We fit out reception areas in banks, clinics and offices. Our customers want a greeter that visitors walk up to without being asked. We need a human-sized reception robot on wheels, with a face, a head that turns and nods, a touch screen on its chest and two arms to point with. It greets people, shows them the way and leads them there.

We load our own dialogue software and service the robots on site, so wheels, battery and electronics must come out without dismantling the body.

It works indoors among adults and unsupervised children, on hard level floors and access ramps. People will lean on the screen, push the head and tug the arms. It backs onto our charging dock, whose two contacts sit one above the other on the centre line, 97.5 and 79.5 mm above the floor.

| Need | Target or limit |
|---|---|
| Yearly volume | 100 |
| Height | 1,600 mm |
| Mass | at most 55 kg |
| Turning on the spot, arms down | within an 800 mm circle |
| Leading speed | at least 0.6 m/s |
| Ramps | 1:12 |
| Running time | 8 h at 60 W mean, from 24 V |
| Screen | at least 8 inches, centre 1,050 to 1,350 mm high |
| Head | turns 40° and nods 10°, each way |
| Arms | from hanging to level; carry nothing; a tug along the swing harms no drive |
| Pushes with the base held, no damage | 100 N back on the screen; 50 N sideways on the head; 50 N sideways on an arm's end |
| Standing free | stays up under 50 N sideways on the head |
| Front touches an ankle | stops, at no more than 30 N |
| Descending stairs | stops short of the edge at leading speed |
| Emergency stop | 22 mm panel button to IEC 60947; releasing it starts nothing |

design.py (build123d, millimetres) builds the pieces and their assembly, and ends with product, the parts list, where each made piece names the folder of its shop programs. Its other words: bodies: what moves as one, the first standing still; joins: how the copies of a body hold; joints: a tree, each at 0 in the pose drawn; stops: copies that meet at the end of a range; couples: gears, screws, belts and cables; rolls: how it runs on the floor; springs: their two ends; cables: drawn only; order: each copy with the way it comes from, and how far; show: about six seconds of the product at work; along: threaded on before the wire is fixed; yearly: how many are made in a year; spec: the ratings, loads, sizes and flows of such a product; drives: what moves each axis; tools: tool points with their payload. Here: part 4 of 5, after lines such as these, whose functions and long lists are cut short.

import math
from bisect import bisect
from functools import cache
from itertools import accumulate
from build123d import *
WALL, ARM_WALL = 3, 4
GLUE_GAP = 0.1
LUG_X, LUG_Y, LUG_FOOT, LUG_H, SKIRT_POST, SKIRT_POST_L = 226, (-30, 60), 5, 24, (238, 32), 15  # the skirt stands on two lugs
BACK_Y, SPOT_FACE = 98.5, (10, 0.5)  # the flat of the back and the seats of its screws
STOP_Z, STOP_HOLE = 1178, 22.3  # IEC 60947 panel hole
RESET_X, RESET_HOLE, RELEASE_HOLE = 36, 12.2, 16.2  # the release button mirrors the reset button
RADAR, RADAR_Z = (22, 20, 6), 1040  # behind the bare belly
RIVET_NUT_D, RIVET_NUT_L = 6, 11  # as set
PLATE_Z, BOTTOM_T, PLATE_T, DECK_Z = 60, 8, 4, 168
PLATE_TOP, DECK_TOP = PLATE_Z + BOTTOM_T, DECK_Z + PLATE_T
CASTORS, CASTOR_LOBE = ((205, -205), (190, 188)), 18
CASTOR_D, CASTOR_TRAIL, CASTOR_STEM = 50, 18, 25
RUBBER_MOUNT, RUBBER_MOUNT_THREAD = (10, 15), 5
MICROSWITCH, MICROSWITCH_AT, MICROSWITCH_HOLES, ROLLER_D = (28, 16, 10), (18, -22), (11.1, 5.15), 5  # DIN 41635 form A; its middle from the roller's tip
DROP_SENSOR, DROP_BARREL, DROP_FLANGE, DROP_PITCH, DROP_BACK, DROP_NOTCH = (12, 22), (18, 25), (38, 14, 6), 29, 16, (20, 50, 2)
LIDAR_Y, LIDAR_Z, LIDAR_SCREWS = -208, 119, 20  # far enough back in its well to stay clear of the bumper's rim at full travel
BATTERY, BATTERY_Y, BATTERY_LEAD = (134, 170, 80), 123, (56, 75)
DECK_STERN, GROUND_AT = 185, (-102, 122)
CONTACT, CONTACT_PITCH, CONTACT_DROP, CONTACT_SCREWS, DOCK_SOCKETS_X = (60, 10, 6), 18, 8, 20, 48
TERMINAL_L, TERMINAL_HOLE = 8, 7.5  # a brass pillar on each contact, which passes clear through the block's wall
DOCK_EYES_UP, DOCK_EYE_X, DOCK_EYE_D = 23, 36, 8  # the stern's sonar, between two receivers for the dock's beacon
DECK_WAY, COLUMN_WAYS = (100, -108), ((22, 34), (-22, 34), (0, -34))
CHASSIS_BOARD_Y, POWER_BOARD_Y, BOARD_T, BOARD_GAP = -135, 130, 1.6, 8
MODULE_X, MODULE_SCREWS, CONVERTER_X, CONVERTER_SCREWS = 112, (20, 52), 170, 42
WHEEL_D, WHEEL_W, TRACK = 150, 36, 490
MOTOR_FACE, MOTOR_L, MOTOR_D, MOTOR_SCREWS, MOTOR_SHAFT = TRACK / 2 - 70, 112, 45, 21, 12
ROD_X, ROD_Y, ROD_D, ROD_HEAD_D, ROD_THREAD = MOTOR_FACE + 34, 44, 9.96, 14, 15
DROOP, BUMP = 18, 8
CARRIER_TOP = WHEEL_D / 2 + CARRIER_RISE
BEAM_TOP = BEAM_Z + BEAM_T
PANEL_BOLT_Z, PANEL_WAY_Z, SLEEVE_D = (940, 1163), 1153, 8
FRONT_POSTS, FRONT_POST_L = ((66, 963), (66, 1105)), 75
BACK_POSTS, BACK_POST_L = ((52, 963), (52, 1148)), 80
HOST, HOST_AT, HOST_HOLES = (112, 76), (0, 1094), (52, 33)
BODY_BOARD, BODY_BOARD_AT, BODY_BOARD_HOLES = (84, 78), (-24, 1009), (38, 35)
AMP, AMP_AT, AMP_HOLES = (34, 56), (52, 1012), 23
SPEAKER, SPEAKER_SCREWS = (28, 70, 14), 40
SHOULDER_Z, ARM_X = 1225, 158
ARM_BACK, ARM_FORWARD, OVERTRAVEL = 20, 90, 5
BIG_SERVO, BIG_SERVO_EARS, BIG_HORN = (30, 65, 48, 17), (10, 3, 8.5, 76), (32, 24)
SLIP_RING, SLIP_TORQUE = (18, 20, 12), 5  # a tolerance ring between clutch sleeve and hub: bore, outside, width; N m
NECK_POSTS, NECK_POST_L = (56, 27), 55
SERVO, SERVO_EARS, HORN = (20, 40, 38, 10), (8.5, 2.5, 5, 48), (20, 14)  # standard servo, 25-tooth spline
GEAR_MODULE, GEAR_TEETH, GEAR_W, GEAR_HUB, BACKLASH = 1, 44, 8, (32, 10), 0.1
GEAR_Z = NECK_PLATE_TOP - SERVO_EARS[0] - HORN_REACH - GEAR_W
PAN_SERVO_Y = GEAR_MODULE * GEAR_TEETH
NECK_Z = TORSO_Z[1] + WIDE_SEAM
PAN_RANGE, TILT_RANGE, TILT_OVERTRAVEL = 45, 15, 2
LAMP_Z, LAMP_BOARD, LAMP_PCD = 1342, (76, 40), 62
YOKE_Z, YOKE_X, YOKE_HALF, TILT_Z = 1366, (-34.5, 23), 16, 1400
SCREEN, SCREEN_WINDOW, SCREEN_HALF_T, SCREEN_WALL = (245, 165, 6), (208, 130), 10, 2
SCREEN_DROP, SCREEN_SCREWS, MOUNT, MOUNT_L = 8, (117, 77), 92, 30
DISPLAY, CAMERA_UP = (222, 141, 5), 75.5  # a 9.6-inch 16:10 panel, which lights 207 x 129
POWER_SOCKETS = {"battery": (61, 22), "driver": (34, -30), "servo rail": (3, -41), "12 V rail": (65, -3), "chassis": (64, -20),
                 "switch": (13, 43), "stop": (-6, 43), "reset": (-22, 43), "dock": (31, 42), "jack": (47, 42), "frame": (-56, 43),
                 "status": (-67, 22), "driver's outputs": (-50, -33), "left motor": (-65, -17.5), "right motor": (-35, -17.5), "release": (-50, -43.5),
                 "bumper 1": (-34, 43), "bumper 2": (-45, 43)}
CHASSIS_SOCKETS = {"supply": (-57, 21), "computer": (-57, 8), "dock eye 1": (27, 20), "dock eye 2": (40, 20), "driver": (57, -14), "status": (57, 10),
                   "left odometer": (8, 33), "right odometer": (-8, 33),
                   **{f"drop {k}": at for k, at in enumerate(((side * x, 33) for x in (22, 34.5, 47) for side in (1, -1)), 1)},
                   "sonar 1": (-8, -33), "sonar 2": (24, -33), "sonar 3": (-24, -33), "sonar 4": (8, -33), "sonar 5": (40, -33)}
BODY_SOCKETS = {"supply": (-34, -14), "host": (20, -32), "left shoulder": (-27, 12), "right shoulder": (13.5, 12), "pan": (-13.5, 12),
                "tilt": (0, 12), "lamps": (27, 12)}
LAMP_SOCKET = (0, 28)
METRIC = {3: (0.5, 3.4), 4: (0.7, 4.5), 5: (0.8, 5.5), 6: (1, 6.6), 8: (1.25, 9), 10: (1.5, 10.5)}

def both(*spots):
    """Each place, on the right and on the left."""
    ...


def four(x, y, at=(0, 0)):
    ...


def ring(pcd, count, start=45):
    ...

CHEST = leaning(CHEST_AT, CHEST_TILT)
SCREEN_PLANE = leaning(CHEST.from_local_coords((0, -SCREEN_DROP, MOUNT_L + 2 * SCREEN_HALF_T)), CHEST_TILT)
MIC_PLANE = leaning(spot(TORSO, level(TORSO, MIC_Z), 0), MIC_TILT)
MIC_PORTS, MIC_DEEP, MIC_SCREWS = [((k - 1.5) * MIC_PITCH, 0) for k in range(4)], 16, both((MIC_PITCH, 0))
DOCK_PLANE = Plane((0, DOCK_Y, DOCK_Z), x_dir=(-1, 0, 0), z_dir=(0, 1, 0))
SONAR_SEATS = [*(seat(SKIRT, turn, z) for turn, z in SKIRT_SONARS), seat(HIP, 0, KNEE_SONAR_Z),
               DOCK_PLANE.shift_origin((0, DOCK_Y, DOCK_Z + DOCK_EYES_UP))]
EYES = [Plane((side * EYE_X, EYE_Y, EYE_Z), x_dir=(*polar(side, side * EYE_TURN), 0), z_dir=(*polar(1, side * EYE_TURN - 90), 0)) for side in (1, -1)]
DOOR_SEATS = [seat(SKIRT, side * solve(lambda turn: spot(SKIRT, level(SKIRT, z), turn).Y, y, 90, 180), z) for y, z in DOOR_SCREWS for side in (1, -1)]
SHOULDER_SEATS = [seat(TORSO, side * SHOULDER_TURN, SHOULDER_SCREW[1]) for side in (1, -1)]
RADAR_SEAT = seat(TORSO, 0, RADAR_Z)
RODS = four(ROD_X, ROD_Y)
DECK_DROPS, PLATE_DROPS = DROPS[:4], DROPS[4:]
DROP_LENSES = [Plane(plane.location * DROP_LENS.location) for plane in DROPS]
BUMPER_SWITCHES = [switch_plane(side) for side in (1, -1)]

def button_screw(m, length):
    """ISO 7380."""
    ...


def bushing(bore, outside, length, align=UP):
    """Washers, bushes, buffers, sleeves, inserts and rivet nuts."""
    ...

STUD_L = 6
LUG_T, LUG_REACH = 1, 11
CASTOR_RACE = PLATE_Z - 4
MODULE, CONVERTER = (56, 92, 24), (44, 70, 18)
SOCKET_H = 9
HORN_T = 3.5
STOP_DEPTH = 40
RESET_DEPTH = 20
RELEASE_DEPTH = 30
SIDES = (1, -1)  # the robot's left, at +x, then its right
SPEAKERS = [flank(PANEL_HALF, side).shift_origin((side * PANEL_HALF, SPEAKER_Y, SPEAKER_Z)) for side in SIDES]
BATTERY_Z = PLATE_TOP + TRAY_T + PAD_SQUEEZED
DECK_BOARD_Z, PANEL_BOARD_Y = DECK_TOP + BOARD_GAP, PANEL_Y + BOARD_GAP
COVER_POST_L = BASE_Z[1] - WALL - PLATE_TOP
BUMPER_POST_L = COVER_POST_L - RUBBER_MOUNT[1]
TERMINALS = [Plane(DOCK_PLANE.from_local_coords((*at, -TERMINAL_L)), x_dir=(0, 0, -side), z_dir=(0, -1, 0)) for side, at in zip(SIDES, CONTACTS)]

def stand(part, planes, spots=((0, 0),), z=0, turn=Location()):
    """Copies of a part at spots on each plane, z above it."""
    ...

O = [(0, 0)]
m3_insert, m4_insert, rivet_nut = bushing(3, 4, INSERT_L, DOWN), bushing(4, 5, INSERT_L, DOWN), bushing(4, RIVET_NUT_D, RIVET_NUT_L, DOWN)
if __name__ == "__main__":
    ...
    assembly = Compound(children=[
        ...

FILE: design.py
        *stand(m4_insert, DOOR_SEATS + SHOULDER_SEATS, O, -WALL - 2 * GLUE_GAP),  # Insert M4
        *stand(bushing(4.3, 10, 1), SHOULDER_SEATS),  # Torso washer
        *stand(button_screw(4, 10), SHOULDER_SEATS, O, 1),  # Torso screw
    ])


# ================================================================== product

WHITE, GREY, BLACK = "#f2f2f4 paint", "#a4aaa9 paint", "black paint"
STEEL, ALUMINIUM, TURNING_STEEL = "mild steel S235", "aluminium 6061-T6", "free-cutting steel 11SMnPb30"


def made(material, finish, *names, **more):
    return {name: {"folder": name.lower().replace(" ", "_"), "material": material, "finish": finish, **more} for name in names}


def standard(size, *names):
    return {name: {"bought": size} for name in names}


def unit(name, finish, material, grams, *threads):
    return {"bought": name, "finish": finish, "material": material, "grams": grams, **({"threads": list(threads)} if threads else {})}


def thread(male, m, x, y, z0, z1, pitch=None):
    return {"male": male, "d": m, "pitch": pitch or METRIC[m][0], "from": [x, y, z0], "to": [x, y, z1]}


def pillar_unit(m, length):
    return unit(f"hexagonal spacer M{m} x {length:g}, male and female", "brass" if m == 3 else "zinc steel", "brass" if m == 3 else "steel",
                round(length * (0.2 if m == 3 else 0.33), 1), thread(True, m, 0, 0, 0, -STUD_L), thread(False, m, 0, 0, length, length - min(length - 1.5, 10)))


def horn_unit(name, horn, grams):
    return unit(name, "aluminium", "aluminium", grams, *(thread(False, 3, x, y, 0, -HORN_T) for x, y in ring(horn[1], 4)))


def all_of(name, last, first=1):
    return [f"{name}-{k}" for k in range(first, last + 1)]


def share(side, **counts):
    """The left (0) or right (1) side's copies, of which each side has so many."""
    return [copy for name, n in counts.items() for copy in all_of(name.replace("_", " "), (side + 1) * n, side * n + 1)]


def put(copies, way=None, travel=40, **more):
    return {"put": [copies] if isinstance(copies, str) else copies, **({"from": list(way), "travel": travel} if way else {}), **more}


def group(name, *steps):
    return {"group": name, "steps": list(steps)}


def bearing(name, k):
    return [f"{name} bearing outer-{k}", f"{name} bearing inner-{k}"]


ABOVE, BELOW, AHEAD, ASTERN, LEFT, RIGHT = (0, 0, 1), (0, 0, -1), (0, -1, 0), (0, 1, 0), (1, 0, 0), (-1, 0, 0)
HANDS = ("left", "right")
GEARMOTOR = "DC gear motor 24 V 50 W, 30:1, 3.5 N m at 100 rpm, 12 mm keyed shaft, with two-phase encoder"
CASTOR = "swivel castor 50 mm, polyurethane, M10 stem"
ADHESIVE = "gap-filling polyurethane adhesive, from the cartridge"
SHOULDER_SERVO = "metal-geared servo 7.4 V 3.5 A, 279:1, 6 N m stall, with disc horn"
PAN_UNIT = "standard metal-geared servo 7.4 V 2 A, 250:1, 2 N m stall, with disc horn"
TILT_UNIT = "standard metal-geared servo 7.4 V 2.5 A, 275:1, 3 N m stall, with disc horn"

PIECES = {
    **made("ABS", WHITE, "Base cover", "Left stern cover", "Right stern cover", "Skirt", "Skirt door", "Torso front", "Torso back", "Hatch",
           "Screen bezel", "Screen back", "Screen mount", "Shoulder cap", "Neck sleeve", "Face"),
    **made("PA6", WHITE, "Hip shell", "Left arm", "Right arm", "Skull"),
    **made("PA6", GREY, "Waist shell"),
    **made("PETG", "#8b8e8f paint", "Knee band"),
    **made("ABS", "#b8963c paint", "Ear"),
    **made("ABS", "light grey plastic", "Belly rib", "Chest rib", "Microphone holder", "Head frame", "Face bulkhead", "Left lug",
           "Right lug", "Left top lug", "Right top lug", "Side lap", "Front lap", "Back lap", "Tongue", "Left shoulder lug", "Right shoulder lug"),
    **made("ABS", "black plastic", "Dock block"),
    **made("resin", "black plastic", "Sonar bezel", "Drop holder"),
    **made("resin", "#5a48f5 plastic", "Light ring"),  # milky resin, in the colour of its lamps' light
    **made("resin", "#a39bd8 plastic", "Eye"),
    **made(STEEL, BLACK, "Bottom plate", "Deck", "Lidar bracket", "Battery tray", "Battery strap", "Column foot", "Column tube", "Knee plate",
           "Waist plate", "Column cap", "Wheel guard"),
    **made(STEEL, "zinc steel", "Board panel", "Shoulder beam", "Servo bracket", "Neck plate"),
    **made("structural steel S355", "zinc steel", "Yoke"),
    **made(TURNING_STEEL, "zinc steel", "Deck post"),
    **made("stainless steel 303", "stainless steel", "Guide rod", "Axle", "Shoulder shaft", "Clutch sleeve", "Bearing spacer"),
    **made(ALUMINIUM, "aluminium", "Wheel carrier", "Shoulder block", "Arm hub", "Pan housing", "Pan spindle", "Pan spacer", "Spindle gear"),
    **made("acetal (POM)", "white plastic", "Servo gear", "Coupling disc"),
    **made("spring steel", "steel", "Wheel spring"),
    **made("brass C260", "nickel", "Dock contact"),
    **made("felt", "dark grey felt", "Felt ring"),
    **made("foam", "black foam", "Battery pad"),
    **made("FR4", "green plastic", "Power board", "Chassis board", "Body board", "Lamp board"),
    **standard("ISO7380 M3x6", "Board screw", "Unit screw", "Speaker screw", "Servo screw", "Terminal screw"),
    **standard("ISO7380 M3x8", "Lidar screw", "Sleeve screw", "Contact screw"),
    **standard("ISO7380 M3x10", "Frame screw", "Face screw", "Skull screw"),
    **standard("ISO7380 M3x12", "Screen screw", "Drop sensor screw"),
    **standard("ISO7380 M3x16", "Switch screw"),
    **standard("ISO7380 M4x6", "Guard screw", "Ground screw"),
    **standard("ISO7380 M4x8", "Lidar bracket screw", "Strap screw", "Bracket screw", "Shoulder servo screw", "Bumper screw"),
    **standard("ISO7380 M4x10", "Door screw", "Cover screw", "Neck plate screw", "Front screw", "Back screw", "Torso screw"),
    **standard("ISO7380 M4x12", "Skirt screw"),
    **standard("ISO7380 M4x16", "Dock block screw", "Waist screw", "Hatch screw", "Lug screw"),
    **standard("ISO7380 M5x12", "Wheel screw"),
    **standard("ISO7380 M5x40", "Panel bolt"),
    **standard("ISO4762 M3x5", "Shaft screw", "Horn screw"),
    **standard("ISO4762 M3x8", "Yoke screw"),
    **standard("ISO4762 M3x12", "Gear screw"),
    **standard("ISO4762 M4x12", "Motor screw"),
    **standard("ISO4762 M4x25", "Knee screw", "Pinch screw"),
    **standard("ISO4762 M4x40", "Mount screw"),
    **standard("ISO4762 M5x10", "Housing screw"),
    **standard("ISO4762 M5x16", "Tilt stop", "Rod screw"),
    **standard("ISO4762 M5x12", "Block screw"),
    **standard("ISO4762 M5x25", "Idler screw"),
    **standard("ISO4762 M6x10", "Beam bolt"),
    **standard("ISO4762 M6x16", "Post screw"),
    **standard("ISO4762 M8x20", "Column bolt"),
    **standard("ISO10642 M3x10", "Cap screw"),
    **standard("ISO10642 M4x16", "Hub screw"),
    **standard("ISO4026 M4x6", "Gear grub screw"),
    **standard("ISO4026 M5x5", "Axle grub screw"),
    **standard("ISO7040 M5", "Panel nut", "Idler nut"),
    **standard("ISO7040 M8", "Column nut"),
    **standard("ISO7040 M10", "Castor nut"),
    **standard("ISO4035 M4", "Pillar nut"),
    **standard("ISO4035 M8x1", "Socket nut"),
    **standard("ISO7089 M3", "Contact washer"),
    **standard("ISO7089 M4", "Shell washer", "Bumper washer", "Lug washer"),
    **standard("DIN137 M3", "Terminal washer"),
    **standard("ISO2338 5x10", "Stop pin"),
    **standard("ISO2338 5x20", "Pan stop pin"),
    **standard("MAGNET 6x3", "Ear magnet"),
    **standard("INSERT M3x6", "Insert M3"),
    **standard("INSERT M4x6", "Insert M4"),
    **standard("BEARING 6001", "Wheel bearing outer", "Wheel bearing inner", "Shoulder bearing outer", "Shoulder bearing inner"),
    **standard("BEARING 6804", "Pan bearing outer", "Pan bearing inner"),
    **standard("BEARING 625", "Idler bearing outer", "Idler bearing inner"),
    **standard("SWITCH rocker", "Power switch"),

    **standard("JACK 5.5x2.1", "Charge socket"),
    "Board pillar": pillar_unit(3, BOARD_GAP),
    "Cover pillar": pillar_unit(4, COVER_POST_L),
    "Bumper pillar": pillar_unit(4, BUMPER_POST_L),
    "Terminal pillar": pillar_unit(3, TERMINAL_L),
    "Skirt pillar": pillar_unit(4, SKIRT_POST_L),
    "Neck pillar": pillar_unit(4, NECK_POST_L),
    "Front pillar": pillar_unit(4, FRONT_POST_L),
    "Back pillar": pillar_unit(4, BACK_POST_L),
    "Rivet nut": unit("long rivet nut M4 x 14, flush head, for walls of 2.5 to 5", "zinc steel", "steel", 1.3, thread(False, 4, 0, 0, 0, -RIVET_NUT_L)),
    "Motor key": unit("parallel key DIN 6885 A 4 x 4 x 12", "steel", "steel", 1.4),
    "Wheel key": unit("parallel key DIN 6885 A 4 x 4 x 14", "steel", "steel", 1.6),
    "Wheel washer": unit("shaft end washer 5.3 x 18 x 2", "zinc steel", "steel", 3.6),
    "Idler spacer": unit("spacer sleeve 5.2 x 8 x 6", "zinc steel", "steel", 1.4),
    "Horn sleeve": unit("knurled compression limiter 3.1 x 5 x 6", "zinc steel", "steel", 0.6),
    "Waist pin": unit("spacer sleeve 4.2 x 8 x 10", "zinc steel", "steel", 2.9),
    "Panel sleeve": unit("spacer sleeve 5.2 x 8 x 25", "zinc steel", "steel", 5.7),
    "Skull sleeve": unit("spacer sleeve 3.2 x 6 x 5", "zinc steel", "steel", 0.8),
    "Skull washer": unit("large washer ISO 7093, 3.2 x 9 x 0.8", "zinc steel", "steel", 0.35),
    **dict.fromkeys(("Door washer", "Torso washer"), unit("rubber washer 4.3 x 10 x 1", "black rubber", "rubber", 0.1)),
    "Side bed": unit(ADHESIVE, "black rubber", "polyurethane rubber", 3),
    **dict.fromkeys(("Front bed", "Back bed"), unit(ADHESIVE, "black rubber", "polyurethane rubber", 5)),
    "Tolerance ring": unit(f"tolerance ring 18 x 20 x 12, torque limiting, slips at {SLIP_TORQUE} N m", "stainless steel", "stainless steel", 2),
    "Bumper mount": unit("rubber mount 10 x 15, NR 45 Shore A, steel M4 stud and insert", "black rubber", "rubber NR", 4, thread(True, 4, 0, 0, 0, -STUD_L),
                         thread(False, 4, 0, 0, RUBBER_MOUNT[1], RUBBER_MOUNT[1] - RUBBER_MOUNT_THREAD)),
    "Ground lug": unit("crimp ring terminal M4", "brass", "brass", 1),
    "Terminal lug": unit("crimp ring terminal M3", "brass", "brass", 1),
    "Guide bush": unit("sintered bronze bush 10 x 14 x 20", "bronze", "sintered bronze", 10),
    "Buffer": unit("rubber washer 9.5 x 18 x 2", "black rubber", "rubber", 0.45),
    "Grommet": unit("rubber grommet for a 24 mm hole in 4 mm plate", "black rubber", "rubber", 2),
    "Cable sleeve": unit("flanged rubber sleeve for a 12 mm hole", "black rubber", "rubber", 0.6),
    "Panel grommet": unit("rubber grommet for a 24 mm hole in 3 mm plate", "black rubber", "rubber", 2),
    "Castor stem": unit(CASTOR, "zinc steel", "steel", 60, thread(True, 10, 0, 0, PLATE_Z, PLATE_Z + CASTOR_STEM)),
    "Castor fork": unit(CASTOR, "zinc steel", "steel", 65),
    "Castor wheel": unit(CASTOR, "dark grey plastic", "TPU", 42),
    "Gearmotor": unit(GEARMOTOR, "steel", "steel", 852),
    "Gearmotor shaft": unit(GEARMOTOR, "steel", "steel", 26),
    "Drive wheel": unit("drive wheel 150 x 36, rubber tyre on an aluminium centre, 12 mm keyed bore", "black rubber", "aluminium", 600),
    "Battery": unit("lithium battery 24 V 20 Ah in a hard ABS case, with protection board and thermistor", "#2a6fc2 plastic", "ABS", 3400),
    "Lidar": unit("enclosed 360 degree lidar 18 m, 5 V 2 W", "black plastic", "PC", 190,
                  *(thread(False, 3, x, y, 0, 7) for x, y in four(LIDAR_SCREWS, LIDAR_SCREWS))),
    "Drop sensor": unit("infrared time-of-flight drop sensor 5 V 0.1 W, 12 mm barrel, 100 Hz", "black plastic", "ABS", 6),
    "Dock eye": unit("infrared receiver for a docking beacon 5 V 0.02 W, 38 kHz", "black plastic", "PC", 1),
    "Sonar": unit("twin-eyed ultrasonic sensor 5 V 0.1 W, 1.5 m", "#55575a paint", "aluminium", 9),
    "Motor driver": unit("two-channel motor driver 24 V 2 x 10 A", "black paint", "aluminium", 190),
    "Navigation computer": unit("navigation computer 12 V 8 W", "aluminium", "aluminium", 200),
    "Servo converter": unit("DC converter 24 V to 7.4 V 15 A", "aluminium", "aluminium", 120),
    "Host converter": unit("DC converter 24 V to 12 V 5 A", "aluminium", "aluminium", 110),
    "Host computer": unit("quad-core host board 12 V 6 W with heat sink", "green plastic", "FR4", 85),
    "Amplifier": unit("audio amplifier module 12 V 2 x 5 W", "blue plastic", "FR4", 18),
    "Speaker": unit("boxed speaker 8 ohm 5 W", "black plastic", "ABS", 35),
    "Display": unit("9.6-inch 1280 x 800 touch display 12 V 4 W", "#343a4c plastic", "glass", 310),
    "Camera": unit("2-megapixel USB camera module 5 V 0.7 W", "black plastic", "FR4", 3),
    "Presence sensor": unit("24 GHz presence radar module 5 V 0.4 W", "green plastic", "FR4", 3),
    "Microphone array": unit("linear four-microphone array, USB 5 V 0.5 W", "black plastic", "FR4", 8),
    "Iris": unit("glass iris cabochon 13 mm", "#17106e plastic", "glass", 0.8),
    "Stop button": unit("latching emergency stop button 22 mm, 2 NC, 24 V 3 A", "#c8201c plastic", "PC", 30, thread(True, 22, 0, 0, 0, -14, 1)),
    "Stop button nut": unit("panel nut M22 x 1", "black plastic", "PA6", 2, thread(False, 22, 0, 0, 0, 4, 1)),
    "Reset button": unit("momentary push button 12 mm, 1 NO, 24 V 3 A", "blue plastic", "PC", 6, thread(True, 12, 0, 0, 0, -10, 0.75)),
    "Reset button nut": unit("panel nut M12 x 0.75", "nickel", "brass", 1.5, thread(False, 12, 0, 0, 0, 3, 0.75)),
    "Release button": unit("momentary push button 16 mm, 2 NC, 24 V 5 A", "yellow plastic", "PC", 10, thread(True, 16, 0, 0, 0, -12, 1)),
    "Release button nut": unit("panel nut M16 x 1", "nickel", "brass", 2.5, thread(False, 16, 0, 0, 0, 3, 1)),
    "Bumper switch": unit("microswitch with a roller on a leaf lever, 1 NC, 24 V 3 A, 8 mm of overtravel", "black plastic", "PC", 8),
    "Shoulder servo": unit(SHOULDER_SERVO, "black plastic", "aluminium", 158),
    "Shoulder horn": horn_unit(SHOULDER_SERVO, BIG_HORN, 10),
    "Pan servo": unit(PAN_UNIT, "black plastic", "aluminium", 60),
    "Pan horn": horn_unit(PAN_UNIT, HORN, 4),
    "Tilt servo": unit(TILT_UNIT, "black plastic", "aluminium", 62),
    "Tilt horn": horn_unit(TILT_UNIT, HORN, 4),
}

BODIES = {"frame": ["Bottom plate-1"]}
JOINTS, JOINS, DRIVES, SPRINGS, STOPS = [], [], [], [], []
for k, (hand, side) in enumerate(zip(HANDS, SIDES)):
    n, rods, bushes = k + 1, (k + 1, k + 3), all_of("Guide bush", 8)[k::2]
    BODIES[f"{hand} carrier"] = share(k, Wheel_carrier=1, Wheel_bearing_outer=2, Gearmotor=1, Motor_screw=4) + bushes
    BODIES[f"{hand} wheel"] = share(k, Drive_wheel=1, Axle=1, Gearmotor_shaft=1, Wheel_bearing_inner=2, Bearing_spacer=2, Axle_grub_screw=1,
                                    Motor_key=1, Wheel_key=1, Wheel_washer=1, Wheel_screw=1)
    BODIES[f"{hand} arm"] = [f"{hand.title()} arm-1", f"Bearing spacer-{n + 4}"] + share(
        k, Shoulder_shaft=1, Shoulder_horn=1, Shaft_screw=2, Horn_screw=2, Coupling_disc=1, Stop_pin=1, Shoulder_bearing_inner=2, Arm_hub=1, Hub_screw=4,
        Clutch_sleeve=1, Tolerance_ring=1, Pinch_screw=1, Rivet_nut=4)
    # The suspension stands at 0 on a level floor, and droops only into a dip.
    JOINTS += [
        {"name": f"{hand} suspension", "type": "slide", "on": "frame", "moves": f"{hand} carrier", "at": [side * ROD_X, 0, CARRIER_TOP], "axis": ABOVE,
         "range": [-DROOP, BUMP]},
        {"name": f"{hand} wheel", "type": "hinge", "on": f"{hand} carrier", "moves": f"{hand} wheel", "at": [side * TRACK / 2, 0, WHEEL_D / 2], "axis": LEFT},
        {"name": f"{hand} shoulder", "type": "hinge", "on": "frame", "moves": f"{hand} arm", "at": [side * ARM_X, 0, SHOULDER_Z], "axis": RIGHT,
         "range": [-ARM_BACK, ARM_FORWARD]}]
    # The robot works and parks on level floors, and its wheels have no holding brake. Unpowered, a relay shorts their motors, which stops it
    # and leaves a creep of 0.05 m/s on a 1:12 ramp. While the release button on its back is held the short is open, and 20 N pushes it along.
    DRIVES += [{"joint": f"{hand} wheel", "by": [f"Gearmotor-{n}", f"Gearmotor shaft-{n}"], "rated": 3.5, "peak": 7, "speed": 540, "brake": False},
               {"joint": f"{hand} shoulder", "by": [f"Shoulder servo-{n}", f"Shoulder horn-{n}"], "rated": 2, "peak": SLIP_TORQUE, "speed": 45, "brake": False}]
    STOPS += [{"joint": f"{hand} suspension", "at": BUMP, "between": [f"Guide bush-{n}", f"Guide rod-{n}"]},
              {"joint": f"{hand} suspension", "at": -DROOP, "between": [f"Wheel carrier-{n}", f"Buffer-{n}"]}]
    SPRINGS += [{"copy": f"Wheel spring-{r}", "from": [f"{hand} carrier", [*RODS[r - 1], CARRIER_TOP]], "to": ["frame", [*RODS[r - 1], DECK_Z]]} for r in rods]
    for name, shaft in (("Wheel", "Axle"), ("Shoulder", "Shoulder shaft")):
        JOINS += [[f"{name} bearing inner-{m}", f"{shaft}-{n}", "press"] for m in (2 * n - 1, 2 * n)]
    JOINS += [[bush, f"Wheel carrier-{n}", "press"] for bush in bushes] + [[f"Buffer-{r}", f"Guide rod-{r}", "press"] for r in rods]
    JOINS += [[nut, f"{hand.title()} arm-1", "crimp"] for nut in share(k, Rivet_nut=4)]
    JOINS += [[f"Stop pin-{n}", f"Shoulder shaft-{n}", "press"], [f"Felt ring-{n}", f"Shoulder cap-{n}", "glue"], [f"Eye-{n}", "Face-1", "glue"],
              [f"Iris-{n}", f"Eye-{n}", "glue"], [f"Dock eye-{n}", "Dock block-1", "glue"],
              [f"Tolerance ring-{n}", f"Clutch sleeve-{n}", "press"], [f"Tolerance ring-{n}", f"Arm hub-{n}", "press"],
              [f"Tongue-{n}", "Torso front-1", "glue"], [f"{hand.title()} shoulder lug-1", "Torso front-1", "glue"],
              [f"Cable sleeve-{n}", "Pan spindle-1", "press"]]
    for m in (2 * n - 1, 2 * n):
        JOINS += [[f"Ear magnet-{m}", f"Ear-{n}", "glue"], [f"Ear magnet-{m}", f"Skull screw-{m if k == 0 else 7 - m}", "magnet"]]
    # MIG fillet welds
    JOINS += [[f"Column tube-{n}", plate, "weld"] for plate in ("Column foot-1", "Knee plate-1", "Waist plate-1", "Column cap-1")]
for n, (x, y) in enumerate(both(*CASTORS), 1):
    BODIES |= {f"castor {n}": [f"Castor fork-{n}"], f"castor wheel {n}": [f"Castor wheel-{n}"]}
    JOINTS += [{"name": f"swivel {n}", "type": "hinge", "on": "frame", "moves": f"castor {n}", "at": [x, y, CASTOR_RACE], "axis": ABOVE},
               {"name": f"castor wheel {n}", "type": "hinge", "on": f"castor {n}", "moves": f"castor wheel {n}", "at": [x, y + CASTOR_TRAIL, CASTOR_D / 2], "axis": LEFT}]
for n, host in enumerate(("Skirt", "Skirt", "Skirt", "Hip shell", "Dock block"), 1):
    JOINS += [[f"Sonar bezel-{n}", f"{host}-1", "glue"], [f"Sonar-{n}", f"Sonar bezel-{n}", "glue"]]
JOINS += [[f"Drop sensor-{n}", f"Drop holder-{n}", "glue"] for n in range(1, 7)]
# Polyurethane adhesive, on primed faces
JOINS += [[f"{place} bed-{n}", piece, "glue"] for place, n in (("Side", 1), ("Side", 2), ("Front", 1), ("Back", 1))
          for piece in (f"{place} lap-{n}", "Hip shell-1", "Waist shell-1")]
JOINS += [[sleeve, "Head frame-1", "press"] for sleeve in all_of("Horn sleeve", 4)]
BODIES["pan gear"] = ["Servo gear-1", "Pan horn-1", *all_of("Gear screw", 4)]
BODIES["neck"] = ["Pan spindle-1", "Spindle gear-1", "Gear grub screw-1", "Pan stop pin-1", *all_of("Pan bearing inner", 2), "Pan spacer-1", "Yoke-1",
                  *all_of("Yoke screw", 4), "Tilt servo-1", *all_of("Servo screw", 8, 5), "Idler bearing inner-1", "Idler screw-1",
                  *all_of("Idler spacer", 3), *all_of("Idler nut", 3), *all_of("Tilt stop", 2), *all_of("Cable sleeve", 2)]
BODIES["head"] = ["Head frame-1", "Tilt horn-1", *all_of("Frame screw", 4), *all_of("Horn sleeve", 4), "Idler bearing outer-1", "Face-1",
                  "Face bulkhead-1", "Skull-1", *all_of("Skull sleeve", 4), *all_of("Skull washer", 4),
                  *all_of("Insert M3", 11, 4), *all_of("Face screw", 4), *all_of("Skull screw", 4), *all_of("Eye", 2), *all_of("Iris", 2),
                  *all_of("Ear", 2), *all_of("Ear magnet", 4)]
# The ranges of shoulders and neck are the controller's; their stops lie a few degrees beyond.
JOINTS += [{"name": "head pan", "type": "hinge", "on": "frame", "moves": "neck", "at": [0, 0, NECK_Z], "axis": ABOVE, "range": [-PAN_RANGE, PAN_RANGE]},
           {"name": "pan gear", "type": "hinge", "on": "frame", "moves": "pan gear", "at": [0, PAN_SERVO_Y, GEAR_Z + GEAR_W], "axis": ABOVE},
           {"name": "head tilt", "type": "hinge", "on": "neck", "moves": "head", "at": [0, 0, TILT_Z], "axis": LEFT, "range": [-TILT_RANGE, TILT_RANGE]}]
DRIVES += [{"joint": "head pan", "by": ["Pan servo-1", "Pan horn-1"], "rated": 0.7, "peak": 2, "speed": 60, "brake": False},
           {"joint": "head tilt", "by": ["Tilt servo-1", "Tilt horn-1"], "rated": 1, "peak": 3, "speed": 40, "brake": False}]
for host, inserts in (("Neck sleeve", all_of("Insert M3", 3)), ("Face bulkhead", all_of("Insert M3", 7, 4)), ("Head frame", all_of("Insert M3", 11, 8)),
                      ("Microphone holder", all_of("Insert M3", 13, 12)), ("Screen bezel", all_of("Insert M3", 17, 14)),
                      ("Belly rib", all_of("Insert M4", 2)), ("Chest rib", all_of("Insert M4", 4, 3)), ("Screen back", all_of("Insert M4", 8, 5)),
                      ("Left lug", ["Insert M4-9"]), ("Right lug", ["Insert M4-10"]), ("Left top lug", ["Insert M4-11"]),
                      ("Right top lug", ["Insert M4-12"]), ("Left shoulder lug", ["Insert M4-13"]), ("Right shoulder lug", ["Insert M4-14"])):
    JOINS += [[insert, f"{host}-1", "press"] for insert in inserts]
JOINS += [[nut, "Torso back-1", "crimp"] for nut in all_of("Rivet nut", 12, 9)] + [[nut, "Hip shell-1", "crimp"] for nut in all_of("Rivet nut", 16, 13)]
JOINS += [[f"{piece}-1", f"{host}-1", "glue"] for piece, host in (
    ("Belly rib", "Torso front"), ("Chest rib", "Torso front"), ("Microphone holder", "Torso front"), ("Display", "Screen bezel"),
    ("Camera", "Screen bezel"), ("Presence sensor", "Torso front"), ("Light ring", "Neck sleeve"), ("Battery pad", "Battery tray"),
    ("Face bulkhead", "Face"), ("Left lug", "Skirt"), ("Right lug", "Skirt"), ("Left top lug", "Skirt"), ("Right top lug", "Skirt"))]
JOINS += [["Idler bearing outer-1", "Head frame-1", "glue"], ["Power switch-1", "Dock block-1", "snap"], ["Battery pad-2", "Battery-1", "glue"],
          ["Pan stop pin-1", "Spindle gear-1", "press"], ["Pan bearing inner-2", "Pan spindle-1", "press"]]


def drive_steps(k):
    """One wheel's drive, built on the bench with its rods and springs."""
    n, out, inward = k + 1, (SIDES[k], 0, 0), (-SIDES[k], 0, 0)
    return group(f"{HANDS[k]} drive", group(f"{HANDS[k]} motor", put([f"Gearmotor-{n}", f"Gearmotor shaft-{n}"]), put(f"Motor key-{n}", ABOVE)),
                 put(f"Wheel carrier-{n}"), put([f"Guide bush-{n}", f"Guide bush-{n + 2}"], ABOVE),
                 put([f"Guide bush-{n + 4}", f"Guide bush-{n + 6}"], BELOW),
                 put(bearing("Wheel", 2 * k + 1), inward), put(f"Axle-{n}", inward, 100), put(f"Bearing spacer-{2 * k + 1}", out, 70),
                 put(bearing("Wheel", 2 * k + 2), out, 70), put(f"Bearing spacer-{2 * k + 2}", out, 50),
                 put(f"@{HANDS[k]} motor", inward), put(share(k, Motor_screw=4), inward, 130), put(f"Axle grub screw-{n}", ABOVE, 50),
                 put(f"Wheel key-{n}", ABOVE), put(f"Drive wheel-{n}", out), put(f"Wheel washer-{n}", out), put(f"Wheel screw-{n}", out),
                 *(put([f"{piece}-{n}", f"{piece}-{n + 2}"], way, 100) for piece, way in (("Guide rod", ABOVE), ("Buffer", BELOW), ("Wheel spring", ABOVE))))


def shoulder_steps(k):
    """One shoulder's bearing block and its servo, each built on the bench: nothing is pressed through the servo."""
    n, out, inward = k + 1, (SIDES[k], 0, 0), (-SIDES[k], 0, 0)
    return [group(f"{HANDS[k]} block", put(f"Shoulder shaft-{n}"), put(f"Stop pin-{n}", out, 80), put(share(k, Shaft_screw=2), inward),
                  put(bearing("Shoulder", 2 * k + 1), out, 70), put(f"Bearing spacer-{n + 4}", out, 60), put(f"Shoulder block-{n}", out, 70),
                  put(bearing("Shoulder", 2 * k + 2), out, 60), put(f"Shoulder cap-{n}", out), put(share(k, Cap_screw=2), out, 50), put(f"Felt ring-{n}", out)),
            group(f"{HANDS[k]} servo", put(f"Servo bracket-{n}"), put([f"Shoulder servo-{n}", f"Shoulder horn-{n}"], out, 60),
                  put(share(k, Shoulder_servo_screw=4), out), put(share(k, Horn_screw=2), out))]


def arm_steps(k):
    n, inward = k + 1, (-SIDES[k], 0, 0)
    return [group(f"{HANDS[k]} clutch", put(f"Clutch sleeve-{n}"), put(f"Tolerance ring-{n}", inward), put(f"Arm hub-{n}", inward)),
            group(f"{HANDS[k]} arm", put(f"{HANDS[k].title()} arm-1"), put(share(k, Rivet_nut=4), inward), put(f"@{HANDS[k]} clutch", inward, 50),
                  put(share(k, Hub_screw=4), inward)),
            put(f"@{HANDS[k]} arm", (SIDES[k], 0, 0), 80), put(f"Pinch screw-{n}", ASTERN, 70)]


def sonar_steps(*numbers):
    return [step for n in numbers for step in (put(f"Sonar bezel-{n}", SONAR_SEATS[n - 1].z_dir), put(f"Sonar-{n}", -SONAR_SEATS[n - 1].z_dir, 20))]


def drop_steps(first, last):
    steps = [step for n in range(first, last + 1) for step in (
        group(f"drop {n}", put(f"Drop holder-{n}"), put(f"Drop sensor-{n}", DROP_LENSES[n - 1].z_dir, 30)), put(f"@drop {n}", ABOVE))]
    return [*steps, put(all_of("Drop sensor screw", 2 * last, 2 * first - 1), ABOVE)]


def lap_steps(place, n, way):
    return [put(f"{place} bed-{n}", in_place="poured"), put(f"{place} lap-{n}", way, 20)]


OFF_CHEST, IN_CHEST, IN_MIC = CHEST.z_dir, -CHEST.z_dir, -MIC_PLANE.z_dir
# Every screw of the wheel drives, the servos' horns, the hubs, the pan gears and the yoke has a nylon patch; no liquid locker comes near ABS.
# Both halves of the skirt and the three covers of the base come off sideways, with body and harness in place: wheels, castors, sensors and lidar then lie open.
# With the base on blocks the springs hang nearly slack, and a drive slides out once its rods' four screws are out and the deck's posts are eased.
ORDER = [
    put("Bottom plate-1"),
    *(put([f"Castor stem-{n}", f"Castor fork-{n}", f"Castor wheel-{n}"], BELOW) for n in range(1, 5)), put(all_of("Castor nut", 4), ABOVE),
    *drop_steps(5, 6), put("Ground lug-2", ABOVE), put("Ground screw-2", ABOVE), put(all_of("Bumper switch", 2), ABOVE), put(all_of("Switch screw", 4), ABOVE),
    put("Battery tray-1", ABOVE), put("Battery pad-1", ABOVE), put(all_of("Battery strap", 2), ABOVE, 90),
    put(all_of("Deck post", 4), ABOVE, 100), put(all_of("Post screw", 4), BELOW, 80),
    put(all_of("Cover pillar", 4) + all_of("Bumper pillar", 4), ABOVE, 100), put(all_of("Bumper mount", 4), ABOVE),
    group("column", put("Column foot-1"), put(all_of("Column tube", 2), ABOVE), put("Knee plate-1", ABOVE, 700), put("Waist plate-1", ABOVE, 300),
          put("Column cap-1", ABOVE)),
    group("deck", put("Deck-1"), put(all_of("Wheel guard", 2), BELOW), put(all_of("Guard screw", 4), BELOW), put("Ground lug-1", ABOVE),
          put("Ground screw-1", ABOVE), put(all_of("Grommet", 3), ABOVE), put("@column", ABOVE), put(all_of("Column bolt", 4), ABOVE),
          put(all_of("Column nut", 4), BELOW), put(all_of("Grommet", 9, 4), ABOVE, 20), put(all_of("Board pillar", 8) + all_of("Skirt pillar", 2), ABOVE),
          put(["Chassis board-1", "Power board-1"], ABOVE), put(all_of("Board screw", 8), ABOVE),
          put(["Motor driver-1", "Navigation computer-1", "Servo converter-1", "Host converter-1"], ABOVE), put(all_of("Unit screw", 12), ABOVE),
          *drop_steps(1, 4)),
    put("@deck", ABOVE), put(all_of("Post screw", 8, 5), ABOVE),
    drive_steps(0), drive_steps(1), put("@left drive", LEFT, 240), put("@right drive", RIGHT, 240),
    put(all_of("Rod screw", 4), BELOW, 80), put(all_of("Rod screw", 8, 5), ABOVE),
    group("lidar", put("Lidar bracket-1"), put("Lidar-1", ABOVE), put(all_of("Lidar screw", 4), BELOW, 70)),
    put("@lidar", AHEAD, 120), put(all_of("Lidar bracket screw", 4), ABOVE, 120),
    group("battery", put("Battery-1"), put("Battery pad-2", ABOVE)), put("@battery", ASTERN, 230), put(all_of("Strap screw", 4), ABOVE, 120),
    group("dock", put("Dock block-1"), put(all_of("Dock contact", 2), ASTERN), put(all_of("Contact washer", 4), AHEAD), put(all_of("Contact screw", 4), AHEAD),
          *(put(all_of(f"Terminal {piece}", 2), AHEAD) for piece in ("pillar", "lug", "washer", "screw")), put("Power switch-1", ASTERN),
          put("Charge socket-1", ASTERN), put("Socket nut-1", AHEAD), *sonar_steps(5), put(all_of("Dock eye", 2), AHEAD)),
    put("@dock", ASTERN, 60), put(all_of("Dock block screw", 2), ABOVE, 100),
    put("Left stern cover-1", LEFT, 230), put("Right stern cover-1", RIGHT, 230), put(all_of("Cover screw", 4), ABOVE, 60),
    put("Base cover-1", AHEAD, 310), put(all_of("Bumper washer", 4), ABOVE, 60), put(all_of("Bumper screw", 4), ABOVE, 60),
    put("Knee band-1", ABOVE, 720),
    group("waist", put("Waist shell-1"), *lap_steps("Front", 1, ASTERN), *lap_steps("Back", 1, AHEAD)),
    group("hips", put("Hip shell-1"), put(all_of("Rivet nut", 16, 13), BELOW), *sonar_steps(4), *lap_steps("Side", 1, RIGHT), *lap_steps("Side", 2, LEFT),
          put("@waist", ABOVE, 220)),
    put("@hips", ABOVE, 720), put(all_of("Knee screw", 4), BELOW), put(all_of("Waist pin", 4), ABOVE), put(all_of("Waist screw", 4), ABOVE),
    group("skirt", put("Skirt-1"), *sonar_steps(1, 2, 3),
          *(step for n, (lug, plane) in enumerate(zip(("Left", "Right", "Left top", "Right top"), DOOR_SEATS), 9)
            for step in (put(f"{lug} lug-1", -plane.z_dir, 20), put(f"Insert M4-{n}", plane.z_dir, 20)))),
    put("@skirt", AHEAD, 360), put(all_of("Shell washer", 2), ABOVE), put(all_of("Skirt screw", 2), ABOVE),
    group("panel", put("Board panel-1"), put("Panel grommet-1", ASTERN), put(all_of("Board pillar", 18, 9), ASTERN),
          put(["Host computer-1", "Body board-1", "Amplifier-1"], ASTERN), put(all_of("Board screw", 18, 9), ASTERN), put("Speaker-1", LEFT),
          put("Speaker-2", RIGHT), put(all_of("Speaker screw", 2), LEFT), put(all_of("Speaker screw", 4, 3), RIGHT),
          put(all_of("Back pillar", 4), ASTERN), put(all_of("Pillar nut", 4), AHEAD)),
    put("@panel", ASTERN, 60), put(all_of("Panel bolt", 4), ASTERN, 80), put(all_of("Panel sleeve", 4), AHEAD), put(all_of("Panel nut", 4), AHEAD),
    *shoulder_steps(0), *shoulder_steps(1),
    group("beam", put("Shoulder beam-1"), put("@left servo", ABOVE, 100), put("@right servo", ABOVE, 100), put(all_of("Bracket screw", 4), BELOW),
          put("Coupling disc-1", LEFT), put("Coupling disc-2", RIGHT), put("@left block", LEFT), put("@right block", RIGHT),
          put(all_of("Block screw", 4), BELOW)),
    put("@beam", ABOVE, 60), put(all_of("Beam bolt", 4), ABOVE, 120), put(all_of("Neck pillar", 4), ABOVE, 120),
    group("gear", put("Spindle gear-1"), put("Pan stop pin-1", ASTERN)),
    group("yoke", put("Yoke-1"), put(all_of("Idler spacer", 3, 2), RIGHT), put(all_of("Tilt stop", 2), RIGHT), put(all_of("Idler nut", 3, 2), LEFT, 20)),
    group("spindle", put("Pan spindle-1"), put(bearing("Pan", 2), BELOW, 110), put("Pan spacer-1", BELOW, 110)),
    group("neck", put("Neck plate-1"), put("Pan housing-1", ABOVE), put(all_of("Housing screw", 4), BELOW),
          put(["Pan servo-1", "Pan horn-1"], ABOVE, 90), put(all_of("Servo screw", 4), ABOVE, 90),
          put("Neck sleeve-1", ABOVE), put(all_of("Insert M3", 3), ABOVE, 60), put(all_of("Sleeve screw", 3), ABOVE, 80), put("Lamp board-1", ABOVE, 60),
          put(all_of("Board screw", 21, 19), ABOVE, 60), put("Light ring-1", ABOVE), put("@spindle", ABOVE, 170), put(bearing("Pan", 1), BELOW),
          put("@gear", BELOW), put("Cable sleeve-1", ABOVE), put("Cable sleeve-2", BELOW),
          put("Gear grub screw-1", AHEAD), put("Servo gear-1", BELOW), put(all_of("Gear screw", 4), BELOW), put("@yoke", ABOVE),
          put(all_of("Yoke screw", 4), ABOVE, 60), put(["Tilt servo-1", "Tilt horn-1"], LEFT, 60), put(all_of("Servo screw", 8, 5), LEFT)),
    put("@neck", ABOVE, 80), put(all_of("Neck plate screw", 4), ABOVE, 50),
    group("head frame", put("Head frame-1"), put(all_of("Insert M3", 9, 8), LEFT), put(all_of("Insert M3", 11, 10), RIGHT),
          put(all_of("Horn sleeve", 4), LEFT), put(bearing("Idler", 1), RIGHT), put("Idler spacer-1", LEFT, 20)),
    put("@head frame", ABOVE, 60), put(all_of("Frame screw", 4), LEFT), put("Idler screw-1", RIGHT),
    {"put": ["Idler nut-1"], "path": [[14, 0, 0], [0, 40, 0]]},
    group("bezel", put("Screen bezel-1"), put(all_of("Insert M3", 17, 14), IN_CHEST), put("Display-1", IN_CHEST), put("Camera-1", IN_CHEST)),
    group("screen", put("Screen back-1"), put(all_of("Insert M4", 8, 5), IN_CHEST), put("@bezel", OFF_CHEST),
          put(all_of("Screen screw", 4), IN_CHEST)),
    group("microphones", put("Microphone holder-1"), put(all_of("Insert M3", 13, 12), IN_MIC), put("Microphone array-1", IN_MIC),
          put(all_of("Board screw", 23, 22), IN_MIC)),
    group("front", put("Torso front-1"), put(["Belly rib-1", "Chest rib-1"], ASTERN, 120), put(all_of("Insert M4", 4), ASTERN, 80),
          put("Presence sensor-1", ASTERN, 110), put(all_of("Tongue", 2), ASTERN), put(["Left shoulder lug-1", "Right shoulder lug-1"], ASTERN, 60),
          *(put(f"Insert M4-{n}", plane.z_dir, 20) for n, plane in enumerate(SHOULDER_SEATS, 13)),
          put("@microphones", IN_MIC, 80), put("Screen mount-1", OFF_CHEST), put("@screen", OFF_CHEST), put(all_of("Shell washer", 6, 3), IN_CHEST, 110),
          put(all_of("Mount screw", 4), IN_CHEST, 140), put(all_of("Front pillar", 4), ASTERN, 80)),
    put("@front", AHEAD, 160), put(all_of("Front screw", 4), ASTERN, 80), put(all_of("Lug washer", 2), ABOVE, 60), put(all_of("Lug screw", 2), ABOVE, 60),
    group("back", put("Torso back-1"), put(all_of("Rivet nut", 12, 9), ASTERN), put("Stop button-1", ASTERN, 50), put("Stop button nut-1", AHEAD, 110),
          put("Reset button-1", ASTERN), put("Reset button nut-1", AHEAD, 110), put("Release button-1", ASTERN), put("Release button nut-1", AHEAD, 110)),
    put("@back", ASTERN, 140), put(all_of("Back screw", 4), ASTERN), put("Hatch-1", ASTERN), put(all_of("Hatch screw", 4), ASTERN),
    *(put(f"{piece}-{n}", plane.z_dir, 20) for n, plane in enumerate(SHOULDER_SEATS, 1) for piece in ("Torso washer", "Torso screw")),
    group("face", put("Face-1"), put("Face bulkhead-1", ASTERN), put(all_of("Insert M3", 7, 4), ASTERN), put(all_of("Eye", 2), AHEAD),
          *(put(f"Iris-{n}", EYES[n - 1].z_dir) for n in (1, 2))),
    put("@face", AHEAD, 80), put(all_of("Face screw", 4), ASTERN),
    put("Skull-1", ASTERN, 100),
    *(put(all_of(f"Skull {piece}", n + 1, n), way) for n, way in ((1, LEFT), (3, RIGHT)) for piece in ("sleeve", "washer", "screw")),
    group("left ear", put("Ear-1"), put(all_of("Ear magnet", 2), RIGHT)), put("@left ear", LEFT),
    group("right ear", put("Ear-2"), put(all_of("Ear magnet", 4, 3), LEFT)), put("@right ear", RIGHT),
    *arm_steps(0), *arm_steps(1),
    put("Skirt door-1", ASTERN, 260),
    *(put(f"{piece}-{n}", plane.z_dir, 20) for n, plane in enumerate(DOOR_SEATS, 1) for piece in ("Door washer", "Door screw")),
]

# ------------------------------------------------------------------ wiring

CABLE_BEND = 3.5  # in diameters
POWER_LEAD, SIGNAL_LEAD, GROUND_LEAD = "red plastic", "black plastic", "green plastic"
BOARD_TOP, STRIP_Y = DECK_BOARD_Z + BOARD_T, PANEL_BOARD_Y + BOARD_T + SOCKET_H


def cable(d, finish, *corners, starts_on=("frame", 0)):
    """Straight runs between corners, with round bends; its first points lie on the body that it starts on."""
    corners = [Vector(c) for c in corners]
    ways = [(b - a).normalized() for a, b in zip(corners, corners[1:])]
    points = [(corners[0], ways[0])]
    for corner, before, after in zip(corners[1:], ways, ways[1:]):
        reach = CABLE_BEND * d * math.tan(math.radians(before.get_angle(after)) / 2)
        points += [(corner - before * reach, before), (corner + after * reach, after)]
    points.append((corners[-1], ways[-1]))
    body, count = starts_on
    return {"d": d, "finish": finish, "through": [[body if k < count else "frame", [round(c, 2) for c in at], [round(c, 3) for c in way]]
                                                  for k, (at, way) in enumerate(points)]}


def pair(d, apart, *corners):
    """A red and a black lead side by side, each so far off the line between them."""
    corners = [Vector(c) for c in corners]
    square = lambda way: Vector(apart) - way.normalized() * way.normalized().dot(Vector(apart))
    shifts = [square(corners[1] - corners[0]), *[Vector(apart)] * (len(corners) - 2), square(corners[-1] - corners[-2])]
    return [cable(d, finish, *(c + s * k for c, s in zip(corners, shifts))) for k, finish in ((1, POWER_LEAD), (-1, SIGNAL_LEAD))]


def rising(x, y, z, to):
    """A lead that leaves an upright socket and rises to a height."""
    return [(x, y, z), (x, y, to)]


def power_socket(name, to, pin=0):
    x, y = POWER_SOCKETS[name]
    return rising(x + pin, POWER_BOARD_Y + y, BOARD_TOP, to)


def over_stern(x, y, depth, to, z):
    """From the dock block up behind the battery, and over the deck's stern at x = to."""
    start = DOCK_PLANE.from_local_coords((x, y, -depth))
    return start, (start.X, 222, start.Z), (start.X, 222, 160), (to, DECK_STERN + 10, z)


def dock_lead(x, y, depth, socket, pin=0):
    end, above = power_socket(socket, 202, pin)
    return *over_stern(x, y, depth, end[0], 202), above, end


def terminal_lead(plane, pin):
    """Out of the barrel of a dock contact's lug, and on with the dock block's other leads."""
    start, out = local(plane, (0, LUG_REACH, 2), (0, LUG_REACH + 10, 2))
    x, y, z = DOCK_PLANE.to_local_coords(out)
    return start, *dock_lead(x, y, -z, "dock", pin)


def ground_lead(z):
    """Out of the barrel of a plate's ground lug, whose seat is bare of powder."""
    return [(GROUND_AT[0], GROUND_AT[1] + reach, z + 2) for reach in (LUG_REACH, LUG_REACH + 13)]


def chassis_socket(name, to):
    x, y = CHASSIS_SOCKETS[name]
    return rising(x, CHASSIS_BOARD_Y + y, BOARD_TOP, to)


def unit_socket(size, x, end, to):
    """On the front (-1) or rear (1) socket strip of a unit on the deck."""
    return rising(x, end * (size[1] / 2 - 7), DECK_TOP + size[2] + 4, to)


def body_socket(name, to):
    x, z = BODY_BOARD_AT[0] - BODY_SOCKETS[name][0], BODY_BOARD_AT[1] + BODY_SOCKETS[name][1]
    return [(x, PANEL_BOARD_Y + BOARD_T, z), (x, to, z)]


def host_socket(x, end, to):
    return [(x, y, HOST_AT[1] + end * (HOST[1] / 2 - 5)) for y in (STRIP_Y, to)]


def amplifier_socket(x, end, to):
    return [(AMP_AT[0] + x, y, AMP_AT[1] + end * (AMP[1] / 2 - 14)) for y in (STRIP_Y, to)]


def through(way, side, offset, z0, z1):
    """Up or down through a grommet, off its middle."""
    return rising(side * (way[0] + offset[0]), way[1] + offset[1], z0, z1)


def local(plane, *points):
    return [plane.from_local_coords(p) for p in points]


def sonar_lead(n, reach):
    return local(SONAR_SEATS[n - 1], (0, 0, 2 * GLUE_GAP - 18), (0, 0, -reach))


def sonar_loop(n, x, z):
    """A skirt sonar's lead runs back past the column and forward again: it is plugged in with the skirt 350 ahead of its place."""
    side, bend = math.copysign(1, x), 11
    return [*sonar_lead(n, 36), (x, -120, z), (x, 50, z), (x + side * 2 * bend, 50, z), (x + side * 2 * bend, -120, z),
            *chassis_socket(f"sonar {n}", 204)[::-1]]


def motor_lead(side, y, reach, z, offset, to):
    """Out of a motor's cap, in a bow that gives with the suspension, and up through the deck's middle."""
    x = side * (MOTOR_FACE - MOTOR_L + 9)
    return [*rising(x, y, WHEEL_D / 2 + MOTOR_D / 2 + 3, z), (x + side * 6, -reach, z), (side * offset[0], -reach, z + 14),
            *through((0, 0), side, offset, z + 14, to)]


def drop_lead(n, *way):
    """From a drop sensor's tail, along a way on the left or its image on the right, to the chassis board; from below, through the deck's grommet."""
    side, z = SIDES[(n - 1) % 2], 214 - 3 * n
    return cable(2.5, SIGNAL_LEAD, *local(DROP_LENSES[n - 1], (0, 0, -DROP_SENSOR[1]), (0, 0, -DROP_SENSOR[1] - 24)), *((side * x, y, h) for x, y, h in way),
                 *(through(DECK_WAY, side, (6, -2), 118, z) if n > len(DECK_DROPS) else []), *chassis_socket(f"drop {n}", z)[::-1])


def bumper_lead(n):
    """From the back of a bumper switch, up through the deck's grommet and astern to the power board."""
    side, (x, y), z = SIDES[n - 1], MICROSWITCH_AT, 208
    return cable(3, SIGNAL_LEAD, *local(BUMPER_SWITCHES[n - 1], (x, y - MICROSWITCH[1] / 2, 0), (x, y - 30, 0)), (side * 155, -150, 95),
                 *through(DECK_WAY, side, (-4, -4), 112, z), (side * 82, -60, z), (side * 82, 150, z), *power_socket(f"bumper {n}", z)[::-1])


def panel_way(x, z, y0, y1):
    return [(x, y, PANEL_WAY_Z + z) for y in (y0, y1)]

# Rails; every branch has a fuse at its source, and cores that bear it
#   24 V, 15 A: battery, through the blade fuse and the main relay that the power switch pulls in; its minus is tied to deck and bottom plate (J10)
#   charging, 3 A: from the socket or the dock contacts, each through its own diode; a charger in the socket holds the stop relays off
#   24 V drives, 14 A peak: through two stop relays in series; feeds the motor driver (2.5 mm2) and, by a 7.5 A fuse, the servo converter (1 mm2)
#   7.4 V, 15 A: servo converter (2.5 mm2); feeds the body board, and from its polyfuses four servos (0.75 to 1.5 A, 0.34 and 0.5 mm2) and the lamps (0.2 A)
#   12 V, 5 A: host converter, behind a 5 A fuse (0.75 mm2); feeds navigation computer, host, display and amplifier
#   5 V, 1 A: regulator on the chassis board, behind a 0.5 A polyfuse; feeds encoders, sonars, drop sensors and dock eyes
# Stop circuit, on the power board
#   each contact of the stop button (J3) drops one stop relay; with them falls the brake relay, which parts the motors from their driver and shorts them
#   the second relay holds itself, so releasing the button starts nothing: the reset button (J14) charges the drives' rail through a resistor and pulls it in
#   each stop relay's coil has a transistor of its own; both are on only while the chassis board enables them and no charger is in the socket
#   either bumper switch (J16, J17) drops the brake relay by itself; the release button (J18, 0.5 mm2) opens both motors' short while it is held
#   the chassis board reads button, bumper, the rail behind each relay and both charge inlets (J15), and allows no motion after a relay has stuck
# Drivers and inputs
#   wheel motors, 5 A peak each: motor driver, 2 x 10 A, through the brake relay (J11 to J13), 1 mm2; their encoders: chassis board J4, J5
#   shoulder servos, 3.5 A peak each: body board J3, J4; pan servo, 2 A: J5; tilt servo, 2.5 A: J6, through the pan spindle; lamps: J7
#     each servo has a shunt and a feed switch: one that draws more than its rated third of the stall current for a second is cut for ten
#   the host's 3.3 V serial port: body board J2, through a series resistor one way and a divider the other; the host stays on while that board is off
#   drop sensors: chassis board J6 to J11; sonars: J12 to J16; dock eyes: J17, J18; the stop circuit: J19; lidar: navigation computer
#   display, camera, presence sensor and microphones: host, through the panel's grommet; speakers: amplifier
#   power switch: power board J2; charge socket: J4; dock contacts: J5
CABLES = [
    # battery, switches and charging
    cable(7, POWER_LEAD, *((BATTERY_LEAD[0], BATTERY_Y + BATTERY_LEAD[1] + lean, z) for lean, z in ((0, BATTERY_Z + BATTERY[2] + 5), (6, 212))),
          *power_socket("battery", 212)[::-1]),
    cable(3, SIGNAL_LEAD, *dock_lead(DOCK_SOCKETS_X, 4, 17.1, "switch")),
    cable(4, POWER_LEAD, *dock_lead(-DOCK_SOCKETS_X, 4, 13, "jack")),
    *(cable(2.5, finish, *terminal_lead(plane, pin)) for plane, pin, finish in zip(TERMINALS, (-2, 2), (POWER_LEAD, SIGNAL_LEAD))),
    cable(2, GROUND_LEAD, *ground_lead(DECK_TOP), (-84, 165, 198), *power_socket("frame", 198, -1.25)[::-1]),
    cable(2, GROUND_LEAD, *ground_lead(PLATE_TOP), (-86, DECK_STERN + 8, 150), (-78, DECK_STERN + 8, 184), (-66, DECK_STERN - 2, 206),
          *power_socket("frame", 206, 1.25)[::-1]),
    cable(4, SIGNAL_LEAD, (0, BACK_Y - STOP_DEPTH + 6, STOP_Z - 10), (0, BACK_Y - STOP_DEPTH + 6, 1140), (-8, 84, 1100), (-8, 84, 985),
          *through(COLUMN_WAYS[0], -1, (0, 5.5), 930, 290), *power_socket("stop", 226)[::-1]),
    cable(3, SIGNAL_LEAD, (RESET_X, BACK_Y - RESET_DEPTH, STOP_Z), (RESET_X, 64, STOP_Z), (22, 84, 1100), (22, 84, 985),
          *through(COLUMN_WAYS[0], 1, (0, 6.5), 930, 300), *power_socket("reset", 234)[::-1]),
    cable(5, POWER_LEAD, *rising(-RESET_X, BACK_Y - RELEASE_DEPTH + 6, STOP_Z - 7, 1140), (-22, 84, 1100), (-22, 84, 1020), (8, 76, 978),
          *through(COLUMN_WAYS[0], 1, (-6, -1), 930, 310), *power_socket("release", 244)[::-1]),
    cable(4, SIGNAL_LEAD, *power_socket("status", 218), (-58, 60, 218), (-58, -60, 222), *chassis_socket("status", 222)[::-1]),
    # rails
    cable(6, POWER_LEAD, *power_socket("driver", 224), *unit_socket(MODULE, MODULE_X - 14, 1, 224)[::-1]),
    cable(4, POWER_LEAD, *power_socket("servo rail", 212), (66, 72, 212), (140, 62, 212), *unit_socket(CONVERTER, CONVERTER_X - 10, 1, 212)[::-1]),
    cable(4, POWER_LEAD, *power_socket("12 V rail", 216), (-140, 62, 214), *unit_socket(CONVERTER, 10 - CONVERTER_X, 1, 214)[::-1]),
    cable(3, POWER_LEAD, *power_socket("chassis", 204), (56, 74, 204), (-70, 74, 200), (-70, -80, 200), *chassis_socket("supply", 200)[::-1]),
    cable(6, POWER_LEAD, *unit_socket(CONVERTER, CONVERTER_X - 10, -1, 218), *through(COLUMN_WAYS[0], 1, (0, 0), 290, 930), (10, 62, 965), *body_socket("supply", 62)[::-1]),
    cable(4, POWER_LEAD, *unit_socket(CONVERTER, 12 - CONVERTER_X, -1, 216), *unit_socket(MODULE, -MODULE_X - 18, -1, 216)[::-1]),
    cable(4, POWER_LEAD, *unit_socket(CONVERTER, -CONVERTER_X, -1, 222), *through(COLUMN_WAYS[0], -1, (4.5, -3), 300, 935), (-31, 66, 985), *host_socket(-31, -1, 66)[::-1]),
    # navigation and wheels
    cable(5, SIGNAL_LEAD, *unit_socket(MODULE, 12 - MODULE_X, 1, 232), *through(COLUMN_WAYS[0], -1, (-4.5, -2), 262, 935), (-17, 68, 985), *host_socket(-17, -1, 68)[::-1]),
    cable(3, SIGNAL_LEAD, *unit_socket(MODULE, 18 - MODULE_X, -1, 214), *chassis_socket("computer", 214)[::-1]),
    cable(4, SIGNAL_LEAD, (0, LIDAR_Y + 41, LIDAR_Z + 5.5), (0, -140, LIDAR_Z + 5.5), *through(DECK_WAY, -1, (2, 6), LIDAR_Z + 5.5, 222),
          *unit_socket(MODULE, -MODULE_X, -1, 222)[::-1]),
    cable(4, SIGNAL_LEAD, *chassis_socket("driver", 216), *unit_socket(MODULE, MODULE_X - 18, -1, 216)[::-1]),
    cable(6, POWER_LEAD, *unit_socket(MODULE, MODULE_X + 12, 1, 238), *power_socket("driver's outputs", 238)[::-1]),
    *(cable(5, POWER_LEAD, *motor_lead(side, 7, 75, 124, (4, 3.5), 226 + 5 * side), *power_socket(f"{hand} motor", 226 + 5 * side)[::-1],
            starts_on=(f"{hand} carrier", 2)) for hand, side in zip(HANDS, SIDES)),
    *(cable(3.5, SIGNAL_LEAD, *motor_lead(side, -7, 60, 116, (3, -4.5), 200), *chassis_socket(f"{hand} odometer", 200)[::-1],
            starts_on=(f"{hand} carrier", 2)) for hand, side in zip(HANDS, SIDES)),
    # drop sensors, bumper, sonars and dock eyes
    *(drop_lead(n) for n in (1, 2, 3, 4)),
    *(drop_lead(n, (118, 100, 96), (118, 40, 120)) for n in (5, 6)),
    *(bumper_lead(n) for n in (1, 2)),
    *(cable(3, SIGNAL_LEAD, *sonar_loop(n, x, z)) for n, x, z in ((1, -72, 244), (2, 72, 246), (3, -72, 250))),
    *(cable(d, SIGNAL_LEAD, *over_stern(x, DOCK_EYES_UP, depth, 78, z), (78, -80, z), *chassis_socket(socket, z)[::-1]) for d, x, depth, z, socket in (
        (3, 0, 18 - 2 * GLUE_GAP, 206, "sonar 5"), (2.5, DOCK_EYE_X, WALL + 8, 202, "dock eye 1"), (2.5, -DOCK_EYE_X, WALL + 8, 198, "dock eye 2"))),
    cable(3, SIGNAL_LEAD, *sonar_lead(4, 69), (*COLUMN_WAYS[2], 290), *chassis_socket("sonar 4", 216)[::-1]),
    # screen, microphones and sound
    cable(5, SIGNAL_LEAD, *local(SCREEN_PLANE, (-4, SCREEN_DROP, -SCREEN_WALL - DISPLAY[2] - 4), (-4, SCREEN_DROP, -70)),
          *panel_way(-4, 0, -58, 54), *host_socket(-28, 1, 54)[::-1]),
    cable(2, SIGNAL_LEAD, *local(SCREEN_PLANE, (1, CAMERA_UP, -SCREEN_WALL - 4), (1, CAMERA_UP, -14), (1, 16, -14), (1, 16, -76)), *panel_way(1, 6, -52, 46),
          *host_socket(8, 1, 46)[::-1]),
    cable(2, SIGNAL_LEAD, *local(RADAR_SEAT, (2, 0, -WALL - 2 * GLUE_GAP - RADAR[2]), (2, 0, -30)), *panel_way(2, -6, -45, 44),
          *host_socket(-6, 1, 44)[::-1]),
    cable(3, SIGNAL_LEAD, *local(MIC_PLANE, (5.5, 0, -MIC_DEEP - 6), (5.5, 0, -MIC_DEEP - 15)), *panel_way(5.5, 1, -45, 52), *host_socket(22, 1, 52)[::-1]),
    cable(4, SIGNAL_LEAD, *host_socket(40, -1, 50), *amplifier_socket(0, 1, 50)[::-1]),
    *pair(1.4, (0.8, 0, -0.8), *amplifier_socket(10, -1, 66), *local(SPEAKERS[0], (28, 0, 7), (SPEAKER[0] / 2, 0, 7))),
    *pair(1.4, (0.5, 0.5, 1), *amplifier_socket(-10, -1, 46), (-62, 46, 994), (-68, 66, 1000), *local(SPEAKERS[1], (-28, 0, 7), (-SPEAKER[0] / 2, 0, 7))),
    # servos and lamps
    cable(3, SIGNAL_LEAD, *host_socket(-44, -1, 60), *body_socket("host", 60)[::-1]),
    *(cable(3, SIGNAL_LEAD, *rising(side * 63, 0, SHOULDER_Z - BIG_SERVO[3], BEAM_TOP + 7), (side * 63, 62, BEAM_TOP + 7), (side * 63, 62, 1125), (x, 52, 1085),
            *body_socket(f"{hand} shoulder", 52)[::-1]) for hand, side, x in zip(HANDS, SIDES, (3, -37.5))),
    cable(2.5, SIGNAL_LEAD, (-SERVO[3], PAN_SERVO_Y, 1271), (-20, PAN_SERVO_Y, 1271), (-20, 66, 1258), (-20, 66, 1140), (-10.5, 52, 1100), *body_socket("pan", 52)[::-1]),
    cable(2.5, SIGNAL_LEAD, (2, -SERVO[3], TILT_Z), (2, -22, TILT_Z), (2, -22, YOKE_Z + 14), *rising(0, 0, YOKE_Z + 14, BEAM_TOP + 12), (-26, 22, BEAM_TOP + 12),
          (-26, 62, BEAM_TOP + 12), (-26, 62, 1120), (-24, 52, 1095), *body_socket("tilt", 52)[::-1], starts_on=("neck", 7)),
    *pair(1.4, (1, 0.5, -0.5), *rising(*LAMP_SOCKET, LAMP_Z, 1290), (-38, 48, 1280), (-42, 66, 1256), (-42, 64, 1232), (-42, 54, 1200), (-42, 54, 1120),
          (-51, 62, 1080), *body_socket("lamps", 62)[::-1]),
]
